**Background**
A league for running robots wants a small series of identical machines that its teams can race and repair themselves. It needs a full-size running humanoid robot: electric, untethered, on two legs, with arms that swing. It races on a dry indoor track at up to 35 °C. A gantry holds it whenever its drives are off.

**Goals**
- Run with a flight phase at up to three steps a second.
- Bear three times its own weight on one leg in landing and push-off.
- Draw 1,400 W on average while running, and run for 15 minutes on a charge.
- Let one person change the battery in under a minute, without tools.
- Stop on a button on its body or by radio, even if one switch in the circuit sticks.
- It carries nothing while racing.

**Constraints**
- Standing height 1.2 to 1.6 m; mass at most 45 kg, so that two people can lift it.
- 48 V supply, never above 60 V, braking included.
- Sensors already chosen:
  - a lidar, 103 mm across, 101 mm high and 0.8 kg, with four M4 threads on an 84 mm circle. It stands on top, looks all round and needs a guard against falls.
  - a depth camera of 124 x 29 x 26 mm, with two M3 threads 95 mm apart. It looks forward.
- It wears ordinary slip-on running shoes, 245 mm long, and a race number of 170 x 106 mm on the chest.
- 30 robots a year, at a build cost of at most 50,000 euros each.
- The maker is a small precision workshop. It has no budget for moulds or dies, and two fitters assemble each robot with hand tools and a bench press.

---

## What a stride asks of the joints

I set myself a mass of 38 kg. Three times that weight is 3 x 38 x 9.81 = 1,120 N on one foot. The ball of the foot lies 104 mm ahead of the ankle, so push-off asks 116 N m there. Standing on one forefoot asks 39 N m continuously.

Speed comes from the swing. At three steps a second, a quarter of a step lasts 0.083 s. In that time the trailing knee folds from 38 to 95 degrees, about 690 degrees a second, and the hip is nearly as fast.

## Twenty-one axes and no more

Each leg gets hip pitch, roll and yaw, a knee, and ankle pitch and roll. The waist turns against the legs. Each arm has three axes at the shoulder and one at the elbow. The neck is fixed because the lidar already looks all round. The wrists are fixed because the hands carry nothing, so each hand is a stiff dummy.

## One drive pattern in six sizes

The knee decides the gearing.
- A single stage of 4.8:1 would need a motor with a peak of 127 / (4.8 x 0.95) = 28 N m, four times the one I can fit.
- A 50:1 reducer on a 4,000 rpm motor gives 480 degrees a second, too slow for the swing.
- Two planetary stages of 20:1 give 1,200 degrees a second and 6.7 x 20 x 0.95 = 127 N m at the peak, 45 N m continuously.

Every drive is a bought frameless motor and a bought gearhead with its own crossed roller bearing, in a turned 7075 housing. The driver board sits on the rear cover, which takes its heat. The motor's pins plug into the board, so a drive opens without solder. Peaks are 127 N m at hip pitch, hip roll and knee, 83 at hip yaw and waist, and 28 in the arms.

The hip pitch drives lie back to back in the pelvis, with 122 mm between their output faces. Two knee-type drives, 66.5 mm long each, would need 133 mm. A flatter one of 111 x 56 mm leaves 10 mm between the backs, enough for plugs that lie flat.

## Where the leg's weight sits

Pitch comes first at the hip, so its drive stays in the pelvis and doesn't swing. A milled saddle carries the roll drive, and a yoke hangs the yaw drive below it.

The knee drive sits on the knee's axis. A motor higher up with a parallel rod would lighten the leg's swing. But over 130 degrees of bend the rod's lever falls to cos 65 = 0.42 of its best at both ends, and its force rises 2.4 times.

The ankle goes the other way. A pitch drive on its axis would be of knee size: 96 mm across, with 1.3 kg of motor and gears beside the foot, and a roll drive on top. Instead, two 60 mm drives in the calf, with 1.0 kg of motors and gears together, turn 22 mm cranks. Two push rods reach the foot 27 mm behind the pitch axis and 16 mm to each side. Rounded down, they give 2 x 48 x 27/22 = 117 N m together in pitch; against each other, 69 N m in roll. The price is that both axes share the same motors: each N m of roll costs 1.7 of pitch.

With a crank raised by 36 degrees, a rod carries 48 / (0.022 x cos 36) = 2.7 kN. Further out, the controller must cut the motors' torque to keep to that. The rod's spherical bearings are rated 8.6 kN moving. Cranks, rods and pins are 42CrMo4.

## Frame and skin at thirty a year

The loaded links are milled from 7075 plate or block, and round pieces are turned. Forgings would need dies, which 60 pieces a year can't repay. The lightly loaded head is 6061.

The covers are PA12, sintered and mostly painted, with 2 mm walls. Moulded covers would need a tool for each of dozens of shapes. Sintering needs none, and it lets screw posts, wells and vents grow with the wall. The thigh and the upper arm turn under the cover above with a seam of 0.6 mm. The limbs' covers split lengthwise, so they come off without opening a joint, except the front of each arm's root, which sits behind the shoulder yoke.

## Power, stopping and cables

The pack holds 39 cells, 13 groups of three in series: 48 V x 9 Ah = 432 Wh, and 13 x 4.2 = 54.6 V when full. Over 57 V, a chopper sends braking energy into two resistors on the torso's sides. The pack slides in from the front onto a floating connector, and four turn latches hold it. A rib lets it in one way only. The race number sticks to its lid.

Two solid-state switches in series feed the drives. Each has its own loop through the computer, the stop button and the radio receiver, so one stuck switch can't keep the drives live.

Each limb has one trunk of two power cores and a CAN pair, from drive to drive through the hollow shafts. The leg's cores are 6 mm² down to the knee drive and pass bores of 12 mm; fused leads of 1.5 mm² go on to the ankle drives. The waist's bore is 16 mm, since both leg trunks pass it. In the legs and waist, PTFE liners protect the cables where they twist; the arms' bores have none. All remain wearing parts, so a twisting test must set when to change them. Two 40 mm fans blow out through the back.

## Order of assembly and service

1. Build and test each drive at the bench.
2. Join the pelvis round the waist and hip pitch drives, then add the saddles with the hip roll drives.
3. Build each leg from the yoke down, threading its trunk as each joint closes. Crank, pin and rod are pressed together at the bench, so the force that presses the ball on its pin doesn't reach the drive's bearing.
4. Build the torso on the waist, then the arms and the head.

Each section gets its covers as it is built, but the pelvis only after the legs. The shoes go on with the legs, and the battery goes in with the torso.

The chest cover comes off forwards with head and hanging arms in place.

## Check against the brief

The model that follows doesn't have the changes named below yet; the lifting eyes, the stronger thigh spars and ankles, and the sums of mass and cost hold up its release.

- **Height:** met. 1.41 m to the top of the lidar's cage, about 1.43 m over its cable loop, within 1.2 to 1.6 m.
- **Mass:** not shown yet, to be weighed. I expect 35 kg; adding up the links cautiously gives 39 kg. The 42 kg I allow with the changes is an estimate only 7% under the limit of 45 kg, so the changed links must be added up again before release.
- **Three times its weight:** missed in part. Near the middle of its travel the ankle gives it up to 38 kg, and 2.9 times at 39 kg. With the toes 45 degrees up the rods lean back by 7, and their 2.7 kN leave about 2 x 2.7 x 27 x cos 38 = 115 N m, again 2.9 weights at 39 kg. Since the changes add weight, I allow for 42 kg: to give 3 x 42 x 9.81 x 0.104 = 129 N m throughout, the ankle needs drives of 129 x 22 / (2 x 27) = 53 N m, and rods, cranks and pins worked out for 129 / (2 x 27 x cos 38) = 3.0 kN, which may make them heavier. The knee gives it up to a bend of about 40 degrees at 38 kg, and 36 degrees at 42 kg. At 56 degrees the lever is 154 mm, so 127 N m bears 820 N, or 2.2 weights. The controller must land on a straighter leg. With the foot under the body's middle, hip roll has a lever of 118.5 mm and bears 127 / 0.1185 = 1,070 N, or 2.9 weights. The controller must set the foot down 20 mm further out: 127 / 0.0985 = 1,290 N, three weights even at 42 kg. That rocks the body a little at each step, so its balance is to be tested.
- **Three steps a second, with a flight phase:** to be tested. The joints are fast enough unloaded, but the supply limit allows peak torque only up to about half speed. The torque that swing and take-off need at each speed must be worked out first.
- **1,400 W, and heat at 35 °C:** to be tested.
- **15 minutes:** to be tested with the power. 432 / 1,400 h is 18 minutes, if the whole charge can be used.
- **Battery in a minute:** no tools needed; the time is to be tested.
- **48 V, under 60 V:** the full pack is at 54.6 V and braking is clamped from 57 V; the peak is to be tested.
- **Stop:** laid out with two loops; to be tested with each switch stuck in turn. There are no brakes, so a stopped robot falls unless the gantry holds it. The torso's frame must get lifting eyes for the gantry's straps, worked out for catching a robot stopped in mid-run, and the chest cover slots for them that open to the back, so that it still comes off; the straps may hide more of the lidar's view.
- **Sensors, shoes, race number:** they fit. The lidar's M4 screws sit on an 84 mm circle, the camera's M3 screws 95 mm apart, the foot is drawn inside a 245 mm shoe, and the number, 106 mm high, lies between latches 111 mm apart. But the lidar's all-round view is missed in part. The cage's four posts each hide about 12 degrees of it, and the cable loop a little more at the back. A question for the league: may the guard cost these 4 x 12 = 48 degrees, and cable and straps a little more? The cage's strength in a fall is to be tested.
- **Workshop:** met for tooling. No piece needs a mould or die. Whether two fitters can assemble it with hand tools and a bench press is to be tried on the first robot, above all pressing in the heel pin with the lower leg attached.
- **Cost:** not costed; parts prices and workshop hours must be added up against the 50,000 euros before release. Sintered covers, one drive pattern, and brackets and yokes that serve both sides all help.

The weakest spot I know is the thigh spar, where its web meets the knee ring. I estimate 236 MPa there in a hard landing, against about 249 that 7075 endures in pulsating load. A 14 mm radius spreads it, and it needs a fatigue test first. A break would throw the robot down in mid-run, so the stress must come down to at most 249 / 1.5 = 166 MPa, at some cost in weight. The ring is shut in between the drive and the turning shin, so the web beside it must grow forwards and inwards.

design.py (build123d, millimetres) builds the pieces and their assembly, and ends with product, the parts list, where each made piece names the folder of its shop programs. Its other words: bodies: what moves as one, the first standing still; joins: how the copies of a body hold; joints: a tree, each at 0 in the pose drawn; loops: pins that close a linkage; couples: gears, screws, belts and cables; cables: drawn only; order: each copy with the way it comes from, and how far; show: about six seconds of the product at work; yearly: how many are made in a year; spec: the ratings, loads, sizes and flows of such a product; drives: what moves each axis; tools: tool points with their payload; balances: it walks, flies, swims or balances; tolerances: datums, sizes and fits that matter, by piece. Part 1 of 5:

FILE: design.py
"""Every link is drawn for the left side of the upright robot: x outward, y back, z up, the origin on its joint."""
import math
from collections import defaultdict
from dataclasses import dataclass, replace
from functools import cache

from build123d import *


# ---------------------------------------------------------------- skeleton
HIP_HEIGHT, LEAN = 575.6, 7
HIP_X, THIGH, SHIN = 118.5, 338, 320
HIP_YAW_Y, ANKLE_Y = -22, -8  # both axes lie ahead of the line through hip and knee
ROLL_Z = -13  # the ankle's roll pin passes under its pitch pin
WAIST_Z, SHOULDER_X, SHOULDER_Z = 120, 158, 332
UPPER_ARM, FOREARM = 228, 204
POSE = {"waist": 15,
        "left hip pitch": 85, "left hip roll": 2, "left hip yaw": -3, "left knee": 56, "left ankle pitch": 23, "left ankle roll": 5,
        "right hip pitch": -25, "right hip roll": -3, "right hip yaw": -6, "right knee": 38, "right ankle pitch": -16, "right ankle roll": -9,
        "left shoulder pitch": -61, "left shoulder roll": 20, "left arm yaw": -4, "left elbow": 55,
        "right shoulder pitch": 31, "right shoulder roll": 41, "right arm yaw": -15, "right elbow": 57}
AXES = {  # parent link, moved link, origin on the parent, a point of the axis from there, direction, range from upright
    "hip pitch": ("pelvis", "hip", (HIP_X, 0, 0), (0, 0, 0), (-1, 0, 0), (-65, 120)),
    "hip roll": ("hip", "upper thigh", (0, 0, 0), (0, 0, 0), (0, -1, 0), (-25, 40)),
    "hip yaw": ("upper thigh", "thigh", (0, 0, 0), (0, HIP_YAW_Y, 0), (0, 0, 1), (-40, 40)),
    "knee": ("thigh", "shin", (0, 0, -THIGH), (0, 0, 0), (1, 0, 0), (0, 130)),
    "ankle pitch": ("shin", "ankle", (0, ANKLE_Y, -SHIN), (0, 0, 0), (-1, 0, 0), (-30, 45)),
    "ankle roll": ("ankle", "foot", (0, 0, 0), (0, 0, ROLL_Z), (0, -1, 0), (-15, 15)),
    "shoulder pitch": ("torso", "shoulder", (SHOULDER_X, 0, SHOULDER_Z), (0, 0, 0), (-1, 0, 0), (-120, 120)),
    "shoulder roll": ("shoulder", "arm root", (0, 0, 0), (0, 0, 0), (0, -1, 0), (-10, 120)),
    "arm yaw": ("arm root", "upper arm", (0, 0, 0), (0, 0, 0), (0, 0, 1), (-90, 90)),
    "elbow": ("upper arm", "forearm", (0, 0, -UPPER_ARM), (0, 0, 0), (-1, 0, 0), (0, 120)),
}
WAIST_RANGE = (-60, 60)  # all ranges are the controller's, which also keeps each limb off the others and off the trunk

# ---------------------------------------------------------------- skin
# Rows: z, x from, x to, y from, y to, fullness (2 an ellipse, 5 nearly square; or front, back and the depth of the flutes beside the front crest).
WALL, SEAM, SCORE, SCORE_W = 2, 0.6, 0.7, 1.2  # a seam parts two pieces; a score is a line sunk into one
THIGH_ROWS = [(53, -9, 9, -40, -20, 2.4), (49, -25, 25, -46, -10, 2.8), (38, -40, 40, -52, 4, 3), (20, -51, 51, -59, 18, 3), (0, -55, 55, -64, 27, 2.9),
              (-50, -53, 55, -71, 30, 2.5), (-104, -51, 53, -75, 30, (2.2, 2.2, 0.01)), (-150, -49, 51, -78, 28, (2.3, 2.5, 0.04)), (-200, -46, 47, -77, 22, (2.4, 3, 0.07)),
              (-235, -44, 43, -74, 11, (2.5, 3.8, 0.09)), (-265, -43, 40, -69, 3, (2.6, 4.5, 0.1)), (-310, -40, 38, -58, 2, (2.6, 4.5, 0.1)), (-345, -34, 36, -47, 2, (2.6, 4.5, 0.1))]
SHIN_ROWS = [(26, -30, 30, -66, 10, (2.4, 3, 0.06)), (0, -38, 38, -63, 30, (2.7, 3, 0.06)), (-40, -42, 46, -58, 47, (3.3, 4.4, 0.06)), (-90, -42, 45.5, -55, 54.5, (3.2, 4, 0.05)),
             (-150, -41, 42, -54.5, 53, (3.5, 3.6, 0.03)), (-190, -38, 39, -52, 48, (3.3, 3.2, 0.03)), (-230, -33, 34, -48, 41, (3.2, 3.6, 0.03)), (-280, -29.5, 29.5, -42, 33, (4, 4.8)), (-330, -27, 27, -35, 22, 4.5)]
ARM_ROWS = [(0, -36, 36, -32, 32, 4), (-30, -36.5, 36.5, -35, 35, 2.8), (-66, -35, 35, -35, 35, 2.1), (-122, -34.5, 34, -33, 36, 2.2), (-168, -35, 32, -20, 36, 2.8),
            (-200, -36.5, 31, -18, 34, 3.2), (-226, -36, 31, -15, 30, 3.4)]
FOREARM_ROWS = [(-12, -30, 34, -27, 28, 3), (-55, -32, 33, -30, 30, (2.7, 2.7, 0.07)), (-90, -31, 31, -29, 29, (2.6, 2.6, 0.07)), (-140, -25, 25, -24, 25, (2.6, 2.6, 0.05)),
                (-FOREARM, -19, 19, -19, 20, 2.4)]
COWL_ROWS = [(-61, -46, 46, -46, 46, 2), (-35, -45, 45, -44, 44, 2.2), (-10, -44, 44, -40, 40, 2.8), (8, -43, 43, -36, 36, 3.2), (22, -40, 40, -29, 29, 3.4),
             (31, -36, 36, -17, 17, 3.4), (35, -31, 31, -5, 5, 3.4)]  # along x: x, y from, y to, z from, z to
PALM_ROWS = [(-FOREARM, -18, 18, -19, 20, 2.3), (-220, -15, 17, -21, 21, 2.3), (-240, -18, 20, -31, 35, 2.6), (-270, -13, 21, -36, 41, 3), (-294, -6, 19, -37, 41, 3.4), (-306, -2, 12, -33, 36, 3)]
SHOE_ROWS = [(-52, -43, 43, -167, 71, 2.9), (-34, -42, 42, -165, 69, 2.9), (-21, -40, 40, -152, 65, 2.9), (-10, -38, 38, -120, 61, 2.9), (1, -37, 37, -70, 58, 2.9),
             (14, -36, 36, -50, 57, 2.9), (28, -36, 36, -46, 60, 2.9)]
SOLE_ROWS = [(-77, -43, 43, -166, 72, 2.9), (-58, -46, 46, -169, 76, 2.9), (-42, -45, 45, -169, 74, 2.9), (-24, -42, 42, -166, 69, 2.9)]
SHOE_TAPER = 0.13  # the forefoot is wider than the heel
PELVIS_ROWS = [(111, -53, 53, -61, 56, 3), (105, -59, 59, -66, 62, 3.2), (68, -71, 71, -68, 73, 4), (30, -68, 68, -68, 72, 4), (-15, -56, 56, -65, 67, 4),
               (-48, -48, 48, -47, 48, 4), (-68, -40, 40, -18, 18, 4)]
TORSO_ROWS = [(6, -68, 68, -82, 60, 4), (28, -80, 80, -92, 68, 4.2), (70, -88, 88, -94, 80, 4.4), (110, -92, 92, -94, 85, 4.5), (200, -94, 94, -95, 87, 4.5),
              (280, -96, 96, -95, 88, 4.4), (320, -95, 95, -85, 88, (3.6, 4.4)), (350, -93, 93, -66, 87, (3.2, 4.4)), (371, -88, 88, -42, 83, (3.2, 4.4)), (381, -72, 72, -22, 70, (3.2, 4.4))]
NECK_Y = -6
NECK_FLARE = [(71, 332), (59, 354), (43, 381), (37, 407), (37, 434)]  # radius, z
KNEE_R, KNEE_HALF, KNEE_CAP_R, KNEE_BOSS_X = 48, 46, 41, 32.6
ELBOW_R, ELBOW_HALF, ELBOW_SEAM_X, ELBOW_CAPS = 34, 39, 23.6, (58, 45)
BARREL_R, BARREL_HALF = 37, 28  # the arm root, between the cheeks of the shoulder cowl
THIGH_SEAM_Z, ARM_SEAM_Z = -104, -66
CALF_LINE = [(20, -40), (27, -110), (25, -170), (16, -235), (4, -290), (-3, -328)]  # y, z
FLANK_LINE = [(-74, 196), (-74, 250), (-67, 284), (-52, 298), (-38, 302)]  # y, z
LOWER_FLANK_LINE = [(-53, 41), (-53, 68), (-46, 86), (-30, 94)]
CHEST_LINE = [(0, 338), (10, 343), (53, 351), (57, 356), (76, 366)]  # x, z
HOOD_OVAL, HOOD_OVAL_Z, PELVIS_LINES, NECK_STEP, NECK_LINES = (36, 27), -8, (84, 102), 421, (411, 416)
NECK_RIBS = range(386, 407, 5)
FINGERS = [  # radius, then knuckle, two joints and tip
    (10, (7, -27, -298), (-3, -27, -321), (-21, -24, -323), (-28, -21, -307)), (10, (8, -8, -300), (-4, -7, -322), (-21, -6, -321), (-26, -4, -304)),
    (9.5, (8, 12, -299), (-4, 12, -319), (-19, 11, -317), (-23, 11, -301)), (9, (8, 31, -299), (-3, 30, -313), (-16, 28, -311), (-18, 26, -297)),
    (12, (-4, -19, -238), (-10, -41, -255), (-15, -51, -282), (-16, -51, -307)), (11, (-2, -33, -266))]

CAP, CAP_SPIGOT, CAP_LAND = 1.2, 30, 1.6  # the dark discs on knees and elbows

# ---------------------------------------------------------------- screws
# Those in metal are of class 10.9 or better and go in with threadlocker
CLEAR = {2: 2.2, 2.5: 2.9, 3: 3.4, 4: 4.5, 5: 5.5}
HEAD = {2: 3.8, 2.5: 4.5, 3: 5.5, 4: 7, 5: 8.5}  # ISO 4762
BUTTON = {2.5: (4.7, 1.3), 3: (5.7, 1.65), 4: (7.6, 2.2), 5: (9.5, 2.75)}  # ISO 7380
PITCH = {2: 0.4, 2.5: 0.45, 3: 0.5, 4: 0.7, 5: 0.8, 6: 1}
TAP_DEPTH = 11  # of blind M4 holes
POST_D, WELL_D, PILOT_D, FLOOR = 9, 6.4, 2.3, 2  # screw bosses in the shells

# ---------------------------------------------------------------- joint drives
# The axis is z. The driven link lies on z = 0, the drive under it, its plug toward +y.
# The reducer is a bought gearhead. Its bearing's outer ring and its ring gear each have a steel flange, and the mount screws clamp both to the housing.
NOSE_TOP, BEARING_TOP, BEARING_END = -1, -3.5, -11.5
HUB_PILOT, FLANGE, GEAR_GAP, LEAD_IN = 1, 2, 0.3, 0.4
MOUNT_DEPTH, COLLAR_L, DOWEL_IN = 8.5, 10, 5
SHEAR_HOLE = 4.1  # in the gearhead's flanges, which their pilots centre: the dowels only keep them from slipping
ROTOR_BEARING_W, ROTOR_OVER, HUB_WEB = 4, 1, 5
COVER, COVER_PILOT, PAD, BOARD = 2, 1, 0.5, 1.6  # an insulating pad leads the board's heat into the cover
STANDOFF_D, STANDOFF = 4.5, 0.4  # the board is screwed hard onto these, and squeezes the pad by a fifth
PLUG_FOOT = COVER + COVER_PILOT + STANDOFF
SOCKET_L, SENSOR_PIN, SENSOR_SOCKET, SENSOR_PITCH = 4, 0.5, 1, 2  # the stator's pins plug into sockets in the board
STATOR_KEY, KEY_IN, LINER = (2, 6), 1, 0.5  # a dowel clocks the stator; a PTFE tube lines the hollow shafts of legs and waist
POLE_RING, NONIUS_DISC, HUB_OVER = (2.2, 4.7), (1.3, 3.3), 4  # heights over the board: the rotor's encoder, the output's encoder, the rotor hub
GLUE_GAP, SLIP, SNUG, KNURL, PRESS, SQUEEZE = 0.05, 0.06, 0.03, 0.06, 0.01, 0.5
TWO, FOUR, EIGHT = (90, 270), (45, 135, 225, 315), tuple(22.5 + 45 * k for k in range(8))
SIXTEEN = tuple(22.5 * (k + 0.5) for k in range(16))
PHASES, THERMISTOR = (210, 270, 330), 170


@dataclass(frozen=True)
class Family:
    """What the drives with one output bearing share."""
    name: str
    shaft: str  # names the parts that go with its cable tube
    bearing: tuple  # full complement of crossed rollers: bore, outside, static rating in kN
    hub_d: float
    ring_d: float
    walls: tuple  # in the reducer: middle carrier, back wall
    plate: float  # thickness of the plate that carries the drive
    mount_screw: float
    mount_angles: tuple
    out_circle: float
    out_screw: float
    out_angles: tuple
    out_floor: float  # under the output screws' heads
    tube: tuple  # cable tube: bore, outside
    shank_d: float
    rotor_bearing: tuple
    pole_ring: tuple  # bore, outside
    disc_d: float
    cover_screw: float
    dowel: tuple  # diameter, length
    mouth: float  # the cover's bore
    way: tuple  # what the cables take: width, height, bend radius
    pin_angle: float = 180  # of the drive pin, on the output screws' circle

    nose_d = property(lambda f: f.bearing[1])
    seal = property(lambda f: (f.bearing[0] + 4, f.bearing[0] + 11))
    flange_z = property(lambda f: NOSE_TOP - f.plate)
    housing_z = property(lambda f: f.flange_z - 2 * FLANGE)
    cable_hole = property(lambda f: f.out_circle - 2 * f.out_screw - 4)
    groove_w = property(lambda f: f.way[0] + 2)
    dowel_holes = property(lambda f: (round(f.dowel[0] - 2 * PRESS, 2), round(f.dowel[0] + SNUG, 2)))  # tight in the housing, snug in cover and link


LARGE = Family("Large", "Large", bearing=(60, 76, 11.7), hub_d=54, ring_d=77, walls=(2, 1.5), plate=8, mount_screw=4, mount_angles=EIGHT,
               out_circle=40, out_screw=5, out_angles=(45, 90, 135, 225, 270, 315), out_floor=4, tube=(12, 13), shank_d=18, rotor_bearing=(20, 27),
               pole_ring=(44, 52), disc_d=34, cover_screw=3, dowel=(4, 12), mouth=18, way=(8.7, 5.2, 14))
SMALL = Family("Small", "Small", bearing=(30, 46, 6), hub_d=29, ring_d=48, walls=(1.5, 1.2), plate=6, mount_screw=3, mount_angles=FOUR,
               out_circle=20, out_screw=3, out_angles=(60, 120, 240, 300), out_floor=3, tube=(6, 7), shank_d=11, rotor_bearing=(12, 18),
               pole_ring=(28, 36), disc_d=18.5, cover_screw=2.5, dowel=(3, 10), mouth=12, way=(4.9, 3.7, 10.9))
STOUT = replace(SMALL, mount_angles=EIGHT, out_circle=23, out_angles=tuple(54 + 36 * k for k in range(8)), pin_angle=0, tube=(4, 5))  # twice the screws, none under the rod's eye, and no cable to pass
WIDE = replace(LARGE, shaft="Waist", tube=(16, 17), shank_d=22, rotor_bearing=(25, 32))  # both legs' trunks pass through it


@dataclass(frozen=True)
class Plug:
    name: str
    deep: float
    wide: float
    high: float  # behind the cover, mated
    level: float  # of its cables, behind the cover
    pins: tuple  # the power pins: half their spacing, hole
    amps: tuple  # steady, in bursts
    grams: float
    takes: str
    bus: bool = True  # with two CAN poles
    lying: tuple = ()  # a right-angle plug lies along the cover, from and to so far outward of its pins, and is pulled that way


# A trunk's cores are joined in the plug's cups, so that a drive's contacts carry that drive's current alone: 21 A at most at its rating
SMALL_PLUG = Plug("Small plug", 8, 11, 5, 2.5, (3.1, 1.8), (15, 30), 3.6, "through cups for 1.5 mm2")
LARGE_PLUG = Plug("Large plug", 10, 18, 20.6, 17.4, (4.6, 3.2), (35, 60), 12, "through cups for 6 mm2")  # 24 long when mated, as an XT60 is
HIP_PLUG = replace(LARGE_PLUG, name="Hip plug", high=8.7, level=4.5, grams=15, lying=(-5, 29))
KNEE_PLUG = replace(LARGE_PLUG, name="Knee plug", high=8.7, level=2.8, takes="cups for 6 mm2", lying=(-10, 14))
WAIST_PLUG = replace(LARGE_PLUG, name="Waist plug", high=7.4, level=4.8, amps=(20, 40), grams=7, takes=SMALL_PLUG.takes)
TRUNK_PLUG = Plug("Trunk plug", 11, 22, 27, 23.5, (5.5, 4.6), (60, 100), 18, "cups for 6 mm2")  # 30 long when mated, as an XT90 is
BATTERY_PLUG = Plug("Battery plug", 13, 26, 36, 31, (5.5, 4.6), (90, 150), 32, "cups for 16 mm2", bus=False)
BRAKE_PLUG = Plug("Brake plug", 6, 10, 11, 8.5, (2.5, 1.8), (15, 30), 2, "cups for 1.5 mm2", bus=False)


@dataclass(frozen=True)
class Driver:
    """The ring board inside a drive's cover."""
    name: str
    board: tuple  # bore, outside
    screw_circles: tuple  # each with its angles: by the encoders, beside the plug, between the half bridges
    plug: Plug
    plug_r: float
    leads: tuple  # of the motor: circle, socket in the board, window in the cover, pin

    screws = property(lambda b: [at for circle in b.screw_circles for at in on_circle(*circle)])
    phases = property(lambda b: around(b.leads[0], PHASES))
    sensor = property(lambda b: [around(b.leads[0] + s * SENSOR_PITCH, [THERMISTOR])[0] for s in (1, -1)])
    windows = property(lambda b: around(b.leads[0], (*PHASES, THERMISTOR)))
    plug_faces = property(lambda b: (b.plug_r - b.plug.deep / 2, b.plug_r + b.plug.deep / 2))
    plug_end = property(lambda b: b.plug_r + max((b.plug.deep / 2, *b.plug.lying)))


HIP_DRIVER = Driver("Hip", (18, 98), ((39, TWO), (72, (22, 338)), (90, (90, 150, 210, 270))), HIP_PLUG, 33, (89, 3, 7, 2))
LEG_DRIVER = Driver("Leg", (18, 83), ((39, TWO), (64, (24, 336)), (76, (150, 210))), LARGE_PLUG, 27, (74, 3, 7, 2))
LARGE_DRIVER = Driver("Large", (18, 68), ((39, TWO), (62, (25, 151, 211, 335))), LARGE_PLUG, 27, (59, 3, 7, 2))
SMALL_DRIVER = Driver("Small", (6.5, 48), ((23, TWO),), SMALL_PLUG, 18.5, (42, 1.8, 4.5, 1))


@dataclass(frozen=True)
class Stage:
    module: float
    sun: int
    ring: int
    planets: int
    width: float

    ratio = property(lambda s: 1 + s.ring / s.sun)
    sun_d = property(lambda s: s.module * s.sun)
    ring_d = property(lambda s: s.module * s.ring)


@dataclass(frozen=True)
class Drive:
    name: str
    family: Family
    driver: Driver
    d: float
    back: float
    flange_d: float
    mount_circle: float
    rear_angles: tuple
    stages: tuple  # input, output
    motor_d: float
    stack_top: float
    stack: float
    overhang: float  # of the windings at each end
    gap_d: float
    rotor_bore: float
    torque: tuple  # of the motor, N m: rated, peak
    rpm: int
    grams: tuple  # stator, rotor, ring gear, carrier, sun, the bearing's outer ring and its inner ring
    by_nose: bool = True  # it can hang by its nose
    by_back: bool = False  # it can hang by its back, on two dowels
    shear_angles: tuple = ()  # dowels through the gearhead's flanges

    ratio = property(lambda d: round(d.stages[0].ratio * d.stages[1].ratio, 3))
    output = property(lambda d: [math.floor(t * d.ratio * EFFICIENCY) for t in d.torque])
    stack_end = property(lambda d: d.stack_top - d.stack)
    races_top = property(lambda d: d.stack_top - d.stack / 2 + ROTOR_BEARING_W)  # the rotor's two bearings lie under the middle of its magnets
    board_z = property(lambda d: d.back + PLUG_FOOT)
    board_top = property(lambda d: d.board_z + BOARD)
    hub_end = property(lambda d: d.board_top + HUB_OVER)
    mounts = property(lambda d: on_circle(d.mount_circle, d.family.mount_angles))
    shear_pins = property(lambda d: on_circle(d.mount_circle, d.shear_angles))
    key_at = property(lambda d: (0, d.stack_top - STATOR_KEY[0]))
    rear_circle = property(lambda d: (d.d + d.motor_d) / 2)
    cover_angles = property(lambda d: d.rear_angles if len(d.rear_angles) == 4 else (67.5, 157.5, 202.5, 292.5))
    cap_angles = property(lambda d: [a for a in d.rear_angles if a not in d.cover_angles])

    @property
    def levels(self):
        """Front and rear of the output planets, the middle carrier, the input planets and the back wall."""
        z, faces = BEARING_END, []
        for width in (self.stages[1].width, self.family.walls[0], self.stages[0].width, self.family.walls[1]):
            z -= GEAR_GAP + width
            faces.append((z + width, z))
        return faces


LEG_GEARS = (Stage(0.5, 36, 114, 3, 3.5), Stage(0.6, 30, 114, 4, 9))  # 20:1; at 127 N m the flanks bear 1,330 MPa and the roots 380
HIP = Drive("Hip", LARGE, HIP_DRIVER, d=111, back=-56, flange_d=96, mount_circle=86, rear_angles=FOUR, stages=LEG_GEARS,
            motor_d=100, stack_top=-27, stack=15, overhang=6, gap_d=75, rotor_bore=62, torque=(2.4, 6.7), rpm=4000, grams=(450, 185, 198, 280, 26, 102, 52))
LEG = Drive("Leg", replace(LARGE, mount_angles=SIXTEEN), LEG_DRIVER, d=96, back=-66.5, flange_d=96, mount_circle=86, rear_angles=EIGHT, stages=LEG_GEARS,
            motor_d=85, stack_top=-30.5, stack=23, overhang=5.5, gap_d=63, rotor_bore=51, torque=(2.4, 6.7), rpm=4000, grams=(464, 191, 210, 280, 36, 102, 52), shear_angles=(135, 225))
KNEE = replace(LEG, driver=replace(LEG_DRIVER, plug=KNEE_PLUG), shear_angles=())
YAW = Drive("Yaw", LARGE, LARGE_DRIVER, d=82, back=-63, flange_d=91, mount_circle=84, rear_angles=EIGHT, stages=(Stage(0.6, 30, 120, 3, 2.5), Stage(0.6, 30, 120, 3, 7)),
            motor_d=70, stack_top=-32, stack=18, overhang=5, gap_d=51, rotor_bore=40, torque=(1.25, 3.5), rpm=4400, grams=(273, 113, 158, 255, 34, 92, 52), by_nose=False, by_back=True)
WAIST = replace(YAW, name="Waist", family=WIDE, driver=replace(LARGE_DRIVER, plug=WAIST_PLUG), back=-69, stages=(Stage(0.6, 36, 120, 3, 2.5), Stage(0.6, 36, 120, 3, 7)),
                stack=24, torque=(1.67, 4.67), rpm=3300, grams=(345, 147, 163, 245, 48, 92, 52))  # its wider suns give less ratio, and a longer motor makes that up
ARM = Drive("Arm", SMALL, SMALL_DRIVER, d=60, back=-53.5, flange_d=60, mount_circle=54, rear_angles=FOUR, stages=(Stage(0.4, 28, 112, 4, 2), Stage(0.4, 28, 112, 4, 5)),
            motor_d=50, stack_top=-27.5, stack=14, overhang=4, gap_d=35, rotor_bore=26, torque=(0.42, 1.2), rpm=4800, grams=(113, 49, 66, 85, 12, 54, 28), by_back=True)
ANKLE = Drive("Ankle", STOUT, SMALL_DRIVER, d=60, back=-63, flange_d=60, mount_circle=54, rear_angles=FOUR, stages=(Stage(0.4, 22, 110, 3, 3), Stage(0.4, 28, 112, 4, 8)),
              motor_d=50, stack_top=-31, stack=20, overhang=4, gap_d=35, rotor_bore=26, torque=(0.6, 1.7), rpm=6000, grams=(155, 67, 78, 108, 16, 53, 28))
DRIVES = (HIP, LEG, YAW, WAIST, ARM, ANKLE)
EFFICIENCY = 0.95


def around(d, angles, at=(0, 0), clock=0):
    return [(at[0] + d / 2 * math.cos(math.radians(a + clock)), at[1] + d / 2 * math.sin(math.radians(a + clock))) for a in angles]


def paired(spots):
    """The spots and their mirror images."""
    return [(s * u, v) for u, v in spots for s in (1, -1)]


def seat(origin, out, plug):
    """The place of a drive or an output flange: z is the way out, y the way of its plug or cable."""
    return Plane(origin, x_dir=Vector(plug).cross(Vector(out)), z_dir=out).location


def forward(degrees):
    """Up, tipped toward the front."""
    return Vector(0, -math.sin(math.radians(degrees)), math.cos(math.radians(degrees)))


# ---------------------------------------------------------------- frame, sized for the drives' peak torques in a landing of 3 g
HIP_FACE, ROLL_FACE, YAW_BACK, KNEE_FACE = 61, -40, -103, 33
DECK_Z, DECK_HALF, TIE_Z, TIE_WAIST, TIE_REBATE = (56, 64), 46, (-64, -56), 38.5, 4
LEDGE = 2  # the pelvis deck and the torso base lie in rebates, so that the hips' torque can't slip them under their screws
CHEEK_X = (HIP_FACE + NOSE_TOP - LARGE.plate, HIP_FACE + NOSE_TOP)
DECK_SCREWS, TIE_SCREWS = [(y, 60) for y in (-30, -10, 10, 30)], [(-6, -60), (6, -60)]
YAW_FACE, WAIST_FACE = YAW_BACK + YAW.back, DECK_Z[1] - WAIST.back
YOKE_WEB, YOKE_HALF, YOKE_FLANGE, YOKE_WINDOW, YOKE_EARS = 14, 27.5, 9, 13, (-47, -43)
YOKE_WAY_Z, GROOVE_LINER = (-57, -67), 15  # the trunk turns back through the web here
SADDLE_HALF, SADDLE_HORN, SADDLE_FILLET, SHEAR_PIN = 40, -36, 1.5, 16
ELBOW_FLANGE, LARGE_LINK, SMALL_LINK = 5, 9, 6
KNEE_BLEND, BLEND_NOTCH = 14, (5, 8.5)  # between the thigh spar's web and its ring; the notch for it in the rim of the thigh's back: wide, high over the ring
SHOULDER_FACE, ARM_ROLL_FACE, ELBOW_FACE = 66, -29, 24
SIDE_X = (SHOULDER_FACE + NOSE_TOP - SMALL.plate, SHOULDER_FACE + NOSE_TOP)
BASE_Z, TOP_Z, TOP_REBATE = (10, 18), (364, 372), 2
BASE_SCREWS, TOP_SCREWS = [(y, 14) for y in (-24, -8, 8, 24)], [(y, 368) for y in (-15, 0, 15)]
FOREARM_SPAR_X, TANG_HALF, TANG_END, HAND_SCREW = (6, 12), 7, -240, (0, -228)

WAIST_SEAT = seat((0, 0, WAIST_FACE), (0, 0, 1), (0, 1, 0))
WAIST_OUT = Pos(0, 0, -WAIST_Z) * WAIST_SEAT
HIP_PITCH_SEATS = {side: seat((HIP_FACE, 0, 0), (1, 0, 0), forward(a)) for side, a in (("left", 90), ("right", -90))}  # one plug is pulled forward, the other back
HIP_PITCH_OUT = seat((HIP_FACE - HIP_X, 0, 0), (1, 0, 0), (0, 1, 0))
HIP_ROLL_SEAT, HIP_ROLL_OUT = (seat((0, ROLL_FACE, 0), (0, -1, 0), way) for way in ((1, 0, 0), (0, 0, -1)))
HIP_YAW_SEAT = seat((0, HIP_YAW_Y, YAW_FACE), (0, 0, -1), (0, 1, 0))
KNEE_SEAT, KNEE_OUT = seat((KNEE_FACE, 0, -THIGH), (1, 0, 0), forward(32)), seat((KNEE_FACE, 0, 0), (1, 0, 0), forward(90))
SHOULDER_SEAT, SHOULDER_OUT = seat((SHOULDER_FACE, 0, SHOULDER_Z), (1, 0, 0), (0, 1, 0)), seat((SHOULDER_FACE - SHOULDER_X, 0, 0), (1, 0, 0), (0, 1, 0))
ARM_ROLL_SEAT, ARM_ROLL_OUT = (seat((0, ARM_ROLL_FACE, 0), (0, -1, 0), way) for way in ((0, 0, -1), (-1, 0, 0)))
ARM_YAW_SEAT, ARM_YAW_OUT = (seat((0, 0, ARM_SEAM_Z), (0, 0, 1), way) for way in ((-1, 1, 0), (0, 1, 0)))
ELBOW_SEAT, ELBOW_OUT = (seat((ELBOW_FACE, 0, z), (1, 0, 0), (0, 0, 1)) for z in (-UPPER_ARM, 0))

CALF_DRIVES = {"outer": (27, -90), "inner": (19.5, -153)}  # y, z of the output faces; each crank points to its own side
CALF_SEATS = {rod: seat((0, *CALF_DRIVES[rod]), (0, 1, 0), way) for rod, way in (("outer", (1, 0, 0)), ("inner", (0, 0, 1)))}
CRANK, CRANK_BOSS, CRANK_REST, CRANK_RANGE, HEEL_BALL = 22, 9, 8, (-80, 80), (16, 27, 0)  # both cranks give 117 N m in pitch: three times 38 kg on the ball of the foot, 104 ahead
BALL_BORE, BALL_W, BALL_D, RACE_D, EYE_W = 8, 11, 16, 19, 6  # spherical plain bearing GE 8 FW, to ISO 12240-1 series G
EYE_D, ROD_SIDE, ROD_NECK = 24, 7.5, 44
EYE_BORE = RACE_D - 2 * PRESS  # seat of the bearing's outer ring, within 19 N7; the press fit alone holds the rod on it
BALL_PIN_D, CRANK_PIN_HEAD, HEEL_WASHER = 8.02, (10, 1.2), (8.1, 14, 1.2)  # plain pins, pressed in: a rod's 2.7 kN bend them with 300 to 400 MPa
BUSH_D, BUSH_L, BUSH_FLANGE, END_PLAY = 12, 11, (18, 1), 0.2  # flanged wrapped bushes to ISO 3547; the flanges take the rods' thrust, 3.3 kN at most
BLOCK = (20, 2 * BUSH_L)
FORK_GAP, LUG_GAP = (side + 2 * BUSH_FLANGE[1] + END_PLAY for side in BLOCK)
FORK_R, FORK_HALF = 9, FORK_GAP / 2 + BUSH_L
PIN_HOLE, PIN_D, PIN_GROOVE, SET_SCREW = 10, 9.98, (8.4, 6), 6  # the pins are f7; the groove (diameter, width) in the roll pin's idle tail takes an M5 set screw
CIRCLIPS = {8: (7.6, 0.8, 1.5, 3.2), 10: (9.6, 1, 1.8, 3.3)}  # DIN 471: groove, thickness, width of ring and of lugs
CLIP_PLAY, CLIP_EDGE = 0.1, 1
ROLL_PIN_Y, ROLL_LOCK_Y, PULL_DEPTH = (-26, 36), 30, 11
FOOT_Z, FOOT_SCREWS, FOOT_FILLET = (-32, -27), paired([(17, -100)]), 2
LUG_HALF, FOOT_DECK, FOOT_WELL = HEEL_BALL[0] - BALL_W / 2 - HEEL_WASHER[2], (21.5, -16), (13.5, -25)  # half width and z: the ribs beside the block, the well between them
SHIN_WEB_Y, SHIN_TAB_Y = (-3, 1), (-26, 24)
FUSE_BLOCK, FUSE_BLOCK_AT = (14, 26, 30), (KNEE_FACE + LARGE.flange_z, -29, -240)
FUSE_BLOCK_SCREWS = [(FUSE_BLOCK_AT[1], FUSE_BLOCK_AT[2] + dz) for dz in (-19, 19)]

# Screws that join two shells (y or x, z), and those that hold a shell on its link.
THIGH_SPLIT, SHIN_SPLIT, ARM_SPLIT, BACK_SPLIT = -18, -21, -4, 47
HOOD_JOINTS, HOOD_ANCHORS, HIP_BACK_ANCHORS = [(47, -96), (-46, -98.6)], paired([(33, -48)]), [(0, YAW_BACK + YOKE_FLANGE / 2)]
THIGH_JOINTS = [(47, -120), (44, -175), (36.8, -238), (-46.2, -135), (-41, -195), (-36, -254)]
THIGH_SPAR_BACK = (HIP_YAW_Y + 30, -6)  # at the top, at the knee
THIGH_ANCHORS = dict(zip(THIGH_SPAR_BACK, ([(0, YAW_FACE - LARGE_LINK / 2)], [(20, -270)])))
SHIN_ANCHORS, CALF_ANCHORS, CALF_JOINTS = [(0, -228), (0, -275)], [(-9, -292)], [(37, -55), (43.5, -192)]
BOSS_ANCHORS = around(48, (67.5, 112.5))  # over the knee's axis, clear of the tab that each landing bends
COWL_ANCHORS, COWL_JOINTS = [(-50, 8), (-50, -8)], [(-52, 27), (-52, -27)]
ROOT_ANCHORS, ROOT_JOINTS = [(0, -50)], paired([(23, -54)])
UPPER_ARM_ANCHORS, UPPER_ARM_JOINTS = [(0, -140), (0, -162)], [(24, -133), (25, -172)]
FOREARM_ANCHORS, FOREARM_JOINTS = [(0, -75), (0, -115)], paired([(22, -71), (18, -130), (13, -186)])
PELVIS_JOINTS, CHEST_ANCHORS = paired([(65, 76)]), [(-32, 108), (0, 108), (32, 108), (32, 122), (0, 175)]
IMU_SCREWS, PELVIS_ANCHORS, BACK_JOINTS = paired([(6, 60)]), paired([(25, 60)]), paired([(82, 135), (84, 275)])

# ---------------------------------------------------------------- battery, electronics and head
PACK_HALF, PACK_Z, PACK_Y, LID = 54, (40, 278), (-103, -18), 7
CELL_D, CELL_L, CELL_PITCH = 21, 70, 21.6  # 21700 cells
PACK_MID = sum(PACK_Z) / 2
LID_SCREWS = paired([(PACK_HALF - 5, PACK_Z[0] + 5), (PACK_HALF - 5, PACK_Z[1] - 5)])
BAY_Y, BAY_SINK, BAY_SCREWS = (-70, -15), 2.6, [(-12.5, z) for z in (60, 175, 255)]
BOSS_Y = -7  # boards stand on bosses behind the bay
CONTACT, CONTACT_SCREWS = (30, 12), paired([(21, PACK_MID)])
POWER_BOARD, POWER_Z = (108, 100), 98
POWER_HOLES = paired([(49, -45), (49, 45)])
POWER_PLUGS = {"battery": (BATTERY_PLUG, 0, 41), "left leg": (TRUNK_PLUG, 21, -43), "right leg": (TRUNK_PLUG, -21, -43), "waist": (SMALL_PLUG, 0, -43),
               "left arm": (SMALL_PLUG, 32, 43), "right arm": (SMALL_PLUG, -32, 43), "computer": (SMALL_PLUG, 45, 24),
               "left brake": (BRAKE_PLUG, 46, -32), "right brake": (BRAKE_PLUG, -46, -32)}
POWER_HEADERS = {"buses": (43, -13), "control": (-45, 12), "stop": (-45, 27), "heat": (45, 8)}  # no other plug fits the stop's
BRAKE_RESISTOR, BRAKE_AT = (19, 70, 10), (28.5, 215)
BRAKE_SCREWS = [(BRAKE_AT[0], BRAKE_AT[1] + dz) for dz in (-31, 31)]
THERMAL_SWITCH = (8, 16, 4)  # on each resistor
COMPUTER, COMPUTER_Z, COMPUTER_HOLES = (88, 80, 42), 232, paired([(49, -30), (49, 30)])
FANS, FAN, FAN_HOLES, FAN_Y = paired([(26, 235)]), 40, [(16, 16), (-16, -16)], 80
STOP_AT, STOP_Y, STOP_PANEL, STOP_TABS = (0, 320), 89, 3, paired([(4.4, -6.7), (4.4, 6.7)])
BUTTONS = {"Main switch": (42, 325), "Start button": (-42, 325)}
RECEIVER, RECEIVER_Z, RECEIVER_Y = (80, 50, 26), 84, 72  # the box on bosses inside the back cover
RECEIVER_SCREWS = paired([(RECEIVER[0] / 2 + 5, RECEIVER_Z + dz) for dz in (4, 20)])
AERIAL_AT, AERIAL_WAY, AERIAL_D, AERIAL_L = (53.5, 56.5, 15.5), (0.25, 0.75, -0.6), 12.3, 34
AERIAL_THREAD, AERIAL_WALL, AERIAL_STUD = 6.35, 3, 10  # an SMA bulkhead, 1/4-36
LATCHES, LATCH_EAR, KEEPER = [(64, 240), (64, 83)], 17, 4.4
BIB, BIB_Z = (170, 106, 0.5), 161.5
TAPE_Z, BELT_Z = (132, 194), (98, 128)
CAMERA, CAMERA_Z, CAMERA_Y, CAMERA_HOLES = (124, 29, 26), 90, (-112, -69), paired([(47.5, 90)])
CAMERA_HALF, CAMERA_EARS = 64, paired([(60, 106), (60, 74)])
PLATFORM_Z, PLATFORM_Y, PLATFORM_HALF, LIDAR_PLATE = (434, 440), (-61, 125), 56, 4
LIDAR_D, LIDAR_Z = 103, (444, 458, 523, 545)  # foot, window from, window to, top
NECK_AT = (0, NECK_Y)
NECK_FOOT_SCREWS, NECK_TOP_SCREWS, COLLAR_SCREWS = around(50, FOUR, NECK_AT), around(29, FOUR, NECK_AT), around(64, (0, 180), NECK_AT)
LIDAR_SCREWS, CAGE_SCREWS = around(84, (0, 90, 180, 270), NECK_AT), around(121, FOUR, NECK_AT)
LIDAR_PLATE_SCREWS = paired([(52.5, NECK_Y - 50), (52.5, NECK_Y + 24)])
RAIL_Z, HEAD_POSTS, HEAD_POST_D = (385, 396), paired([(51, -22), (51, 118)]), 10
RADIO_Y, RADIO_HALF, RADIO_SCREWS, LIDAR_PORT = (36, 111), 50, paired([(32, 80)]), (0, 103)

# ---------------------------------------------------------------- features
X, Y, Z = Vector(1, 0, 0), Vector(0, 1, 0), Vector(0, 0, 1)
CUT, KEEP = Mode.SUBTRACT, Mode.INTERSECT
FAR = 600


def point(axis, w, u, v):
    """The point at w along an axis and (u, v) across it: (y, z) across x, (x, z) across y, (x, y) across z."""
    return Vector({"x": (w, u, v), "y": (u, w, v), "z": (u, v, w)}[axis])


def across(axis, w):
    return {"x": Plane.YZ.offset(w), "y": Plane.XZ.offset(-w), "z": Plane.XY.offset(w)}[axis]


def discs(d, *spots):
    with BuildSketch() as sketch:
        with Locations(*(spots or [(0, 0)])):
            Circle(d / 2)
    return sketch.sketch


def panel(u0, u1, v0, v1, r=0):
    with BuildSketch() as sketch:
        with Locations(((u0 + u1) / 2, (v0 + v1) / 2)):
            RectangleRounded(abs(u1 - u0), abs(v1 - v0), r) if r else Rectangle(abs(u1 - u0), abs(v1 - v0))
    return sketch.sketch


def slot(width, a, b):
    with BuildSketch() as sketch:
        with Locations(((a[0] + b[0]) / 2, (a[1] + b[1]) / 2)):
            SlotCenterToCenter(math.dist(a, b), width, rotation=math.degrees(math.atan2(b[1] - a[1], b[0] - a[0])))
    return sketch.sketch


def outline(*corners):
    """A polygon of corners (u, v) or (u, v, radius)."""
    spots, edges, ends = [Vector(c[:2]) for c in corners], [], []
    for k, corner in enumerate(corners):
        here = spots[k]
        back, on = (spots[k - 1] - here).normalized(), (spots[(k + 1) % len(spots)] - here).normalized()
        r, half = corner[2] if len(corner) > 2 else 0, math.radians(back.get_angle(on)) / 2
        ends.append((here + back * r / math.tan(half), here + on * r / math.tan(half)))
        if r:
            edges.append(Edge.make_three_point_arc(ends[-1][0], here + (back + on).normalized() * (r / math.sin(half) - r), ends[-1][1]))
    edges += [Edge.make_line(a[1], b[0]) for a, b in zip(ends, ends[1:] + ends[:1]) if (a[1] - b[0]).length > 1e-6]
    face = Face(Wire.combine(edges, 1e-5)[0])
    return face if face.normal_at().Z > 0 else -face


def symmetric(*half):
    """An outline from the corners of its right half."""
    return outline(*half, *[(-c[0], *c[1:]) for c in reversed(half)])


def pad(sketch, axis, a, b, mode=Mode.ADD):
    """Extrudes a sketch along an axis from a to b."""
    faces = [face.moved(across(axis, min(a, b)).location) for face in sketch.faces()]
    return extrude(faces, abs(b - a), dir=point(axis, 1, 0, 0), mode=mode, clean=mode != Mode.PRIVATE)


def band(spots, smooth=True):
    """The strip that a score takes along a line."""
    with BuildSketch() as sketch:
        with BuildLine():
            Spline(*spots) if smooth else FilletPolyline(*spots, radius=4)
            offset(amount=SCORE_W / 2)
        make_face()
    return sketch.sketch


def score(sketch, axis, a, b, under):
    """Sinks a sketch into the skin, down to the body that lies under it."""
    add(pad(sketch, axis, a, b, Mode.PRIVATE) - under, mode=CUT)


def holes(d, spots, axis, a, b):
    pad(discs(d, *spots), axis, a, b, CUT)


def edge_holes(d, spots, axis, half, depth):
    for s in (1, -1):
        holes(d, spots, axis, s * half, s * (half - depth))


def turned(profile, axis="z", at=(0, 0), mode=Mode.ADD):
    """Revolves a profile of (diameter, height) or (diameter, height, radius) about an axis."""
    frame = Plane(point(axis, 0, *at), x_dir=point(axis, 0, 0.6, 0.8), z_dir=point(axis, 1, 0, 0))
    face = outline(*[(c[0] / 2, *c[1:]) for c in profile]).moved(frame.location * Plane.XZ.location)
    return revolve(face, Axis(frame.origin, frame.z_dir), mode=mode)


def ring(bore, d, a, b):
    return [(bore, a), (d, a), (d, b), (bore, b)]


def section(z, x0, x1, y0, y1, front, back, flute, taper):
    """A closed curve at height z, with its own fullness in front and behind."""
    spots = []
    for k in range(24):
        c, s = math.cos(math.radians(15 * k + 52.5)), math.sin(math.radians(15 * k + 52.5))
        n = back if s > 0 else front
        r = (abs(c) ** n + abs(s) ** n) ** (-1 / n) * (1 - flute * {12: 0.6, 13: 1, 16: 1, 17: 0.6}.get(k, 0))
        spots.append(Vector((x0 + x1) / 2 + (x1 - x0) / 2 * r * c * (1 - taper * r * s), (y0 + y1) / 2 + (y1 - y0) / 2 * r * s, z))
    return Wire([Edge.make_spline(spots, periodic=True, parameters=list(range(25)))])


def even(rows, count=18):
    """Rows at even steps, on curves that pass through the given ones and never overshoot them."""
    steps = [math.hypot(b[0] - a[0], max(abs(v - u) for u, v in zip(a[1:5], b[1:5]))) for a, b in zip(rows, rows[1:])]
    rates = [[(v - u) / h for u, v in zip(a, b)] for a, b, h in zip(rows, rows[1:], steps)]
    slopes = [rates[0], *([2 * p * q / (p + q) if p * q > 0 else 0 for p, q in zip(a, b)] for a, b in zip(rates, rates[1:])), rates[-1]]
    for i in range(count):
        s, k = i * sum(steps) / (count - 1), 0
        while k < len(steps) - 1 and s > steps[k]:
            s, k = s - steps[k], k + 1
        t, h = s / steps[k], steps[k]
        yield [(1 + 2 * t) * (1 - t) ** 2 * a + t * (1 - t) ** 2 * h * p + t * t * (3 - 2 * t) * b + t * t * (t - 1) * h * q
               for a, b, p, q in zip(rows[k], rows[k + 1], slopes[k], slopes[k + 1])]


def body(rows, wall=0, shut=(False, False), taper=0, at=Plane.XY):
    """A smooth solid through rows. With a wall, the room inside it, which runs out at an end that isn't shut."""
    rows = [[*r[:5], *(r[5] if isinstance(r[5], tuple) else (r[5], r[5])), 0][:8] for r in rows]
    rows, way = list(even(rows)), math.copysign(1, rows[-1][0] - rows[0][0])
    if wall:
        near = [(rows[max(k - 1, 0)], rows[min(k + 1, len(rows) - 1)]) for k in range(len(rows))]
        rows = [[r[0], *(r[i] + (1 if i % 2 else -1) * wall * min(math.hypot(1, (b[i] - a[i]) / (b[0] - a[0])), 3) for i in range(1, 5)), *r[5:]]
                for r, (a, b) in zip(rows, near)]
        for closed, end, inner, s in zip(shut, (0, -1), (1, -2), (-way, way)):
            share = min(wall / abs(rows[inner][0] - rows[end][0]), 0.5) if closed else 0
            rows[end] = [u + (v - u) * share for u, v in zip(rows[end], rows[inner])]
            rows[end][0] += 0 if closed else 0.3 * s
    return Solid.make_loft([section(*r, taper).moved(at.location) for r in rows])


# ---------------------------------------------------------------- outer bodies
KNEE_AT, ELBOW_AT = (0, -THIGH), (0, -UPPER_ARM)

def thigh_openings():
    pad(outline((-23, 70), (-23, -20, 8), (16, -45, 30), (60, -49), (60, 70)), "x", -FAR, FAR, CUT)  # the roll drum shows here
    pad(outline((3, 70), (3, 44), (-14, 38), (-12, -46), (-32, -66), (-70, -66), (-70, 70)), "y", -40.5, FAR, CUT)  # the hip bracket swings here
    scoop = turned([(0, -56), (133, -56, 4), (133, -78), (124.5, -83), (124.5, -120), (0, -120)], "x", mode=Mode.PRIVATE)
    for room in (scoop, pad(discs(60, (-48, -24)), "x", -120, -53, Mode.PRIVATE)):  # takes the side of the pelvis when the leg swings in
        add(room.rotate(Axis.Y, AXES["hip roll"][5][0]), mode=CUT)
    pad(discs(LEG.d + 2), "y", -40, 60, CUT)
    pad(discs(2 * KNEE_R + 2, KNEE_AT), "x", -FAR, FAR, CUT)
    pad(discs(2 * KNEE_R + 9, KNEE_AT), "x", 23, FAR, CUT)  # the shin's boss turns here


def shin_body(wall=0):
    with BuildPart() as part:
        add(body(SHIN_ROWS, wall))
        if not wall:
            pad(outline((-66, 32), (-49, 0, 40), (-32, -36), (20, -42), (60, -56), (60, 32)), "x", -FAR, FAR, CUT)  # leaves the pointed knee lip
        turned([(0, 22), (2 * (KNEE_R + 3 - wall), 22), (2 * (KNEE_R - wall), KNEE_HALF - 1.75 * wall, 3), (0, KNEE_HALF - 1.75 * wall)], "x")
    return part.part


def shin_openings():
    pad(discs(2 * KNEE_R + 7), "x", -FAR, KNEE_BOSS_X, CUT)
    pad(outline((-60, -287), (-30, -289, 6), (-17, -SHIN - 5, 8), (5, -SHIN - 5, 8), (10, -297, 15), (45, -268), (45, -350), (-60, -350)), "x", -FAR, FAR, CUT)  # cheeks over the ankle


def arm_root_body(wall=0):
    with BuildPart() as part:
        add(body(ARM_ROWS, wall))
        pad(panel(-50, 50, -50, 50), "z", ARM_SEAM_Z + SEAM / 2 - wall, -4, KEEP)
        turned([(0, -BARREL_HALF + wall), (2 * (BARREL_R - wall), -BARREL_HALF + wall, 3 - wall), (2 * (BARREL_R - wall), BARREL_HALF - wall, 3 - wall), (0, BARREL_HALF - wall)], "y")
        for s in (1, -1):  # flats under the cowl's cheeks
            pad(outline((60, 60), (36.5 + wall, 60), (36.5 + wall, -27 - wall, 36 + wall), (-60, -54 - wall), (-60, 61)), "y", s * (BARREL_HALF - wall), s * 60, CUT)
    return part.part


def upper_arm_body(wall=0):
    with BuildPart() as part:
        add(body(ARM_ROWS, wall))
        pad(panel(-50, 50, -50, 50), "z", -FAR, ARM_SEAM_Z - SEAM / 2 + wall, KEEP)
        turned([(0, CAP - ELBOW_HALF + wall), (2 * (ELBOW_R - wall), CAP - ELBOW_HALF + wall, 4 - wall), (2 * (ELBOW_R - wall), ELBOW_SEAM_X + 1), (0, ELBOW_SEAM_X + 1)], "x", ELBOW_AT)
        if not wall:
            pad(discs(2 * ELBOW_R + 3, ELBOW_AT), "x", ELBOW_SEAM_X - SEAM / 2, FAR, CUT)
    return part.part


def forearm_body(wall=0):
    with BuildPart() as part:
        add(body(FOREARM_ROWS, wall))
        turned([(0, ELBOW_SEAM_X - 1), (2 * (ELBOW_R - wall), ELBOW_SEAM_X - 1), (2 * (ELBOW_R - wall), ELBOW_HALF - 1.5 * wall, 8 - wall), (0, ELBOW_HALF - 1.5 * wall)], "x")
    return part.part


def forearm_openings():
    pad(discs(2 * ELBOW_R + 3), "x", -FAR, ELBOW_SEAM_X + SEAM / 2, CUT)
    pad(outline((-12, 0), (-15, -33), (-40, -53), (-40, 0)) - discs(2 * ELBOW_R + 1), "x", -FAR, ELBOW_SEAM_X + 4, CUT)  # crook of the elbow


def cowl_slot():
    pad(outline((-14, 60), (-38.5, 17, 38), (-38.5, -3, 38), (-50, -60), (60, -60), (60, 60)), "y", -BARREL_HALF - SEAM, BARREL_HALF + SEAM, CUT)


def sole_side(top, bottom):
    """A band between two lines along the shoe."""
    return outline(*top, *reversed(bottom))


WELT = [(-180, -30), (-105, -47, 200), (85, -29)]  # where the upper meets the midsole
TREAD_TOP = [(-180, -33), (-125, -66, 90), (45, -71, 120), (85, -68)]
TREAD = [(y, z - 3, *r) for y, z, *r in TREAD_TOP]
COLLAR = [(-180, 5), (-56, 5, 5), (-46, -2, 6), (22, -6, 30), (40, 10, 10), (85, 11)]


def make_shoe_upper():
    with BuildPart() as part:
        add(body(SHOE_ROWS, taper=SHOE_TAPER))
        add(body(SHOE_ROWS, WALL, taper=SHOE_TAPER), mode=CUT)
        pad(sole_side(COLLAR, WELT), "x", -FAR, FAR, KEEP)
        score(slot(54, (0, -103), (0, -30)) - slot(54 - 2 * SCORE_W, (0, -103), (0, 0)), "z", -22, 20, body(SHOE_ROWS, SCORE, taper=SHOE_TAPER))  # seam of the vamp
    return part.part


def make_shoe_midsole():
    with BuildPart() as part:
        add(body(SOLE_ROWS, taper=SHOE_TAPER))
        pad(sole_side(WELT, TREAD_TOP), "x", -FAR, FAR, KEEP)
    return part.part


def make_shoe_outsole():
    with BuildPart() as part:
        add(body(SOLE_ROWS, taper=SHOE_TAPER))
        pad(sole_side(TREAD_TOP, TREAD), "x", -FAR, FAR, KEEP)
        pad(symmetric((2, -42), (11, -2, 80), (3, 32)), "z", -80, -60, CUT)  # window under the arch
    return part.part


@cache
def hand_body():
    with BuildPart() as part:
        add(body(PALM_ROWS))
        for r, *joints in FINGERS:
            for k, (a, b) in enumerate(zip(joints, joints[1:] + [None])):
                add(Solid.make_sphere(r - 0.8 * k, Plane(a, z_dir=(0.1, 1, 0.2))), clean=False)
                if b:
                    add(Solid.make_cone(r - 0.8 * k - 0.5, r - 0.8 * k - 1.3, math.dist(a, b), Plane(a, z_dir=Vector(b) - Vector(a))), clean=False)
    return part.part


def torso_body(wall=0):
    with BuildPart() as part:
        add(body(TORSO_ROWS, wall, (True, True)))
        pad(discs(92 - 2 * wall, (0, SHOULDER_Z)), "x", -96.4 + wall, 96.4 - wall)  # shoulder bosses
    return part.part


def neck_body(wall=0):
    with BuildPart() as part:
        with BuildSketch(Plane.XZ.offset(-NECK_Y)):
            with BuildLine():
                flare = Spline([(r - wall, z) for r, z in NECK_FLARE])
                Polyline(flare @ 1, (0, NECK_FLARE[-1][1]), (0, NECK_FLARE[0][1]), flare @ 0)
            make_face()
        revolve(axis=Axis((0, NECK_Y, 0), Z))
    return part.part


def pelvis_body(wall=0):
    with BuildPart() as part:
        add(body(PELVIS_ROWS, wall, (True, True)))
        for s in (1, -1):  # hollow flanks, in which the thighs swing
            flank = outline((s * (27 - wall), -150), (s * (27 - wall), 36 + wall, 30 + wall), (s * 90, 60 + wall), (s * 90, -150))
            add(pad(flank, "y", -150, 150, Mode.PRIVATE).rotate(Axis.X, -20), mode=CUT)
    return part.part


def pelvis_openings():
    for s in (1, -1):
        turned([(0, s * 20), (117, s * 20), (117, s * 33), (123, s * 56), (144, s * 80), (0, s * 80)], "x", mode=CUT)
        pad(panel(-DECK_HALF - 1, 0, 0, DECK_Z[1] + 2, 3), "x", s * 32, s * FAR, CUT)


# ---------------------------------------------------------------- joint drives
def on_circle(d, angles):
    """Spots on a drive's bolt circle, counted from its plug."""
    return around(d, angles, clock=90)


def housing_profile(drive):
    """Outside and inside, each from the front to the rear."""
    f, c, end, rim = drive.family, LEAD_IN, drive.back + COVER, max(drive.d, drive.flange_d)
    face, room, gear, motor, free = f.housing_z, drive.stack_top + drive.overhang + 1, f.ring_d + GLUE_GAP, drive.motor_d + GLUE_GAP, drive.motor_d - 1.6
    collar = [(rim, face - COLLAR_L), (drive.d, face - COLLAR_L)] if rim > drive.d else []
    coils = [(gear, room), (free, room), (free, drive.stack_top)] if abs(free - gear) > 1 else [(gear, drive.stack_top)]
    outside = [(rim - 2 * c, face), (rim, face - c), *collar, (drive.d, end)]
    inside = [(gear + 2 * c, face), (gear, face - c), *coils, (motor, drive.stack_top), (motor, end + c), (motor + 2 * c, end)]
    return outside, inside


def rotor_hub_profile(drive):
    """A cup that reaches forward over the rotor's bearings."""
    f, c, end, web = drive.family, LEAD_IN, drive.hub_end, drive.hub_end + HUB_WEB
    top, shoulder, step = min(drive.stack_top + ROTOR_OVER, drive.levels[3][1] - 0.8), drive.stack_end - ROTOR_OVER, drive.board_top + POLE_RING[1]
    d, rim, magnet, shank, cup = drive.rotor_bore - GLUE_GAP, max(drive.rotor_bore + 3, f.pole_ring[1]), f.pole_ring[0] - GLUE_GAP, f.shank_d - KNURL, drive.rotor_bore - 4
    outside = [(d - 2 * c, top), (d, top - c), (d, shoulder), (rim, shoulder), (rim, step), (magnet, step), (magnet, end)]
    inside = [(cup, top), (cup, web), (shank + 2 * c, web), (shank, web - c), (shank, end)]
    return outside, inside


def cover_profile(drive):
    """As turned: the inner face is then milled down round the standoffs."""
    c, mouth, pilot, rim = LEAD_IN + STANDOFF, drive.family.mouth, drive.motor_d, drive.back + COVER
    outside = [(pilot - 2 * c, drive.board_z), (pilot, drive.board_z - c), (pilot, rim), (drive.d, rim), (drive.d, drive.back)]
    inside = [(mouth, drive.board_z), (mouth, rim), (mouth + 2 * COVER, drive.back)]
    return outside, inside


@cache
def make_housing(drive):
    f, (outside, inside), end = drive.family, housing_profile(drive), drive.back + COVER
    with BuildPart() as part:
        turned(outside + inside[::-1])
        holes(f.cover_screw, on_circle(drive.rear_circle, drive.rear_angles), "z", end, end + (9 if drive.by_nose else 11.5))
        holes(f.mount_screw, drive.mounts, "z", f.housing_z, f.housing_z - MOUNT_DEPTH)
        if drive.by_nose:
            holes(2.5, on_circle(drive.mount_circle, TWO), "z", f.housing_z, f.housing_z - MOUNT_DEPTH)
        if drive.by_back:
            holes(f.dowel_holes[0], on_circle(drive.rear_circle, TWO), "z", end, end + DOWEL_IN + 1)
        if drive.shear_angles:
            holes(f.dowel_holes[0], drive.shear_pins, "z", f.housing_z, f.housing_z - DOWEL_IN - 1)
        holes(STATOR_KEY[0] - 2 * PRESS, [drive.key_at], "y", -drive.d / 2, 0)
    return part.part


def make_rotor_hub(drive):
    outside, inside = rotor_hub_profile(drive)
    with BuildPart() as part:
        turned(outside + inside[::-1])
    return part.part


def plug_window(driver, play=0.7):
    return panel(-driver.plug.wide / 2 - play, driver.plug.wide / 2 + play, driver.plug_faces[0] - play, driver.plug_faces[1] + play, 2.2)


def cover_blank(drive):
    outside, inside = cover_profile(drive)
    with BuildPart() as part:
        turned(outside + inside[::-1])
    return part.part


def make_cover(drive):
    """It carries the board, and the two pull off the stator's pins together. The motor's sockets stand in the round windows."""
    f, driver = drive.family, drive.driver
    with BuildPart() as part:
        add(cover_blank(drive))
        pad(discs(drive.d) - discs(STANDOFF_D, *driver.screws), "z", drive.board_z - STANDOFF, drive.board_z, CUT)
        holes(CLEAR[f.cover_screw], on_circle(drive.rear_circle, drive.rear_angles), "z", drive.back, drive.board_z)
        holes(2, driver.screws, "z", drive.back, drive.board_z)
        holes(driver.leads[2], driver.windows, "z", drive.back, drive.board_z)
        pad(plug_window(driver), "z", drive.back, drive.board_z, CUT)
        if drive.by_back:
            holes(f.dowel_holes[1], on_circle(drive.rear_circle, TWO), "z", drive.back, drive.board_z)
    return part.part


def make_thermal_pad(drive):
    driver, half = drive.driver, drive.driver.plug.wide / 2 + 0.3
    with BuildPart() as part:
        turned(ring(drive.family.mouth, driver.board[1], 0, PAD))
        for x, y in driver.screws:  # holes for the standoffs; notches by the rim
            by_rim = math.hypot(x, y) + STANDOFF_D > driver.board[1] / 2
            pad(slot(STANDOFF_D + 0.5, (x, y), (2 * x, 2 * y)) if by_rim else discs(STANDOFF_D + 0.5, (x, y)), "z", 0, PAD, CUT)
        holes(driver.leads[2] - 1, driver.windows, "z", 0, PAD)
        pad(panel(-half, half, driver.plug_faces[0] - 0.3, FAR), "z", 0, PAD, CUT)
    return part.part


def make_stator(drive):
    """Windings and thermistor end in a moulded ring with five pins, which fit the board one way only. The long phase pins lead the two fine ones in."""
    inner, outer, end = drive.gap_d / 2 + 1.3, drive.motor_d / 2 - 2, drive.stack_end - drive.overhang + 0.6
    (circle, _, _, pin), tip, key = drive.driver.leads, drive.board_top - SOCKET_L, STATOR_KEY[0] / 2 + SNUG
    with BuildPart() as part:
        turned(ring(drive.gap_d, drive.motor_d, drive.stack_end, drive.stack_top))
        pad(panel(-key, key, -drive.d, KEY_IN + 0.2 - drive.motor_d / 2), "z", drive.stack_end, drive.stack_top, CUT)  # keyway
        with BuildSketch(Plane.XY.offset(drive.stack_top - drive.stack / 2)):  # eighteen coils on every size
            with PolarLocations((inner + outer) / 2, 18, PHASES[0]):
                Rectangle(outer - inner - 0.5, inner * 0.31)
        extrude(amount=drive.stack / 2 + drive.overhang, both=True)
        pins = [turned([(0, z), (d / 3, z), (d, z + d / 2), (d, end), (0, end)], at=at, mode=Mode.PRIVATE)
                for d, z, spots in ((pin, tip, drive.driver.phases), (SENSOR_PIN, tip + 1.2, drive.driver.sensor)) for at in spots]
        add([turned(ring(circle - 3.4, circle + 3.4, end, end + 2), mode=Mode.PRIVATE), *pins])
    return part.part


def socket_profile(pin, d):
    return [(pin, BOARD - SOCKET_L), (d, BOARD - SOCKET_L), (d, BOARD), (d - 0.2, BOARD), (pin, BOARD - LEAD_IN)]


def make_motor_socket(driver):
    with BuildPart() as part:
        turned(socket_profile(driver.leads[3], driver.leads[1] - GLUE_GAP))
    return part.part


def make_sensor_socket():
    spots = paired([(SENSOR_PITCH / 2, 0)])
    with BuildPart() as part:
        pad(slot(1.4, *spots) - discs(SENSOR_PIN, *spots), "z", BOARD - SOCKET_L, 0)
        for at in spots:
            turned(socket_profile(SENSOR_PIN, SENSOR_SOCKET - GLUE_GAP), at=at)
    return part.part


def make_shaft_liner(drive):
    bore, end = drive.family.tube[0], drive.board_top
    outside = [(bore, end), (bore, -6), (bore + 6, 0)]
    with BuildPart() as part:
        turned(outside + [(d - 2 * LINER, z) for d, z in reversed(outside)])
    return part.part


def make_groove_liner():
    """A rubber channel that grips the cables in a link's groove, so that they twist in the lined shaft alone."""
    floor, half, grip = LARGE.out_floor - 1.2, LARGE.groove_w / 2 + 0.2, LARGE.way[0] / 2
    with BuildPart() as part:
        pad(panel(-half, half, floor, LARGE.plate) - panel(-grip, grip, floor + 0.6, LARGE.plate + 0.4, 1.2), "y", 0, GROOVE_LINER)
    return part.part


def make_ring(bore, d, a, b):
    with BuildPart() as part:
        turned(ring(bore, d, a, b))
    return part.part


def make_rotor(drive):
    return make_ring(drive.rotor_bore, drive.gap_d - 1.2, drive.stack_end - ROTOR_OVER, drive.stack_top + ROTOR_OVER)
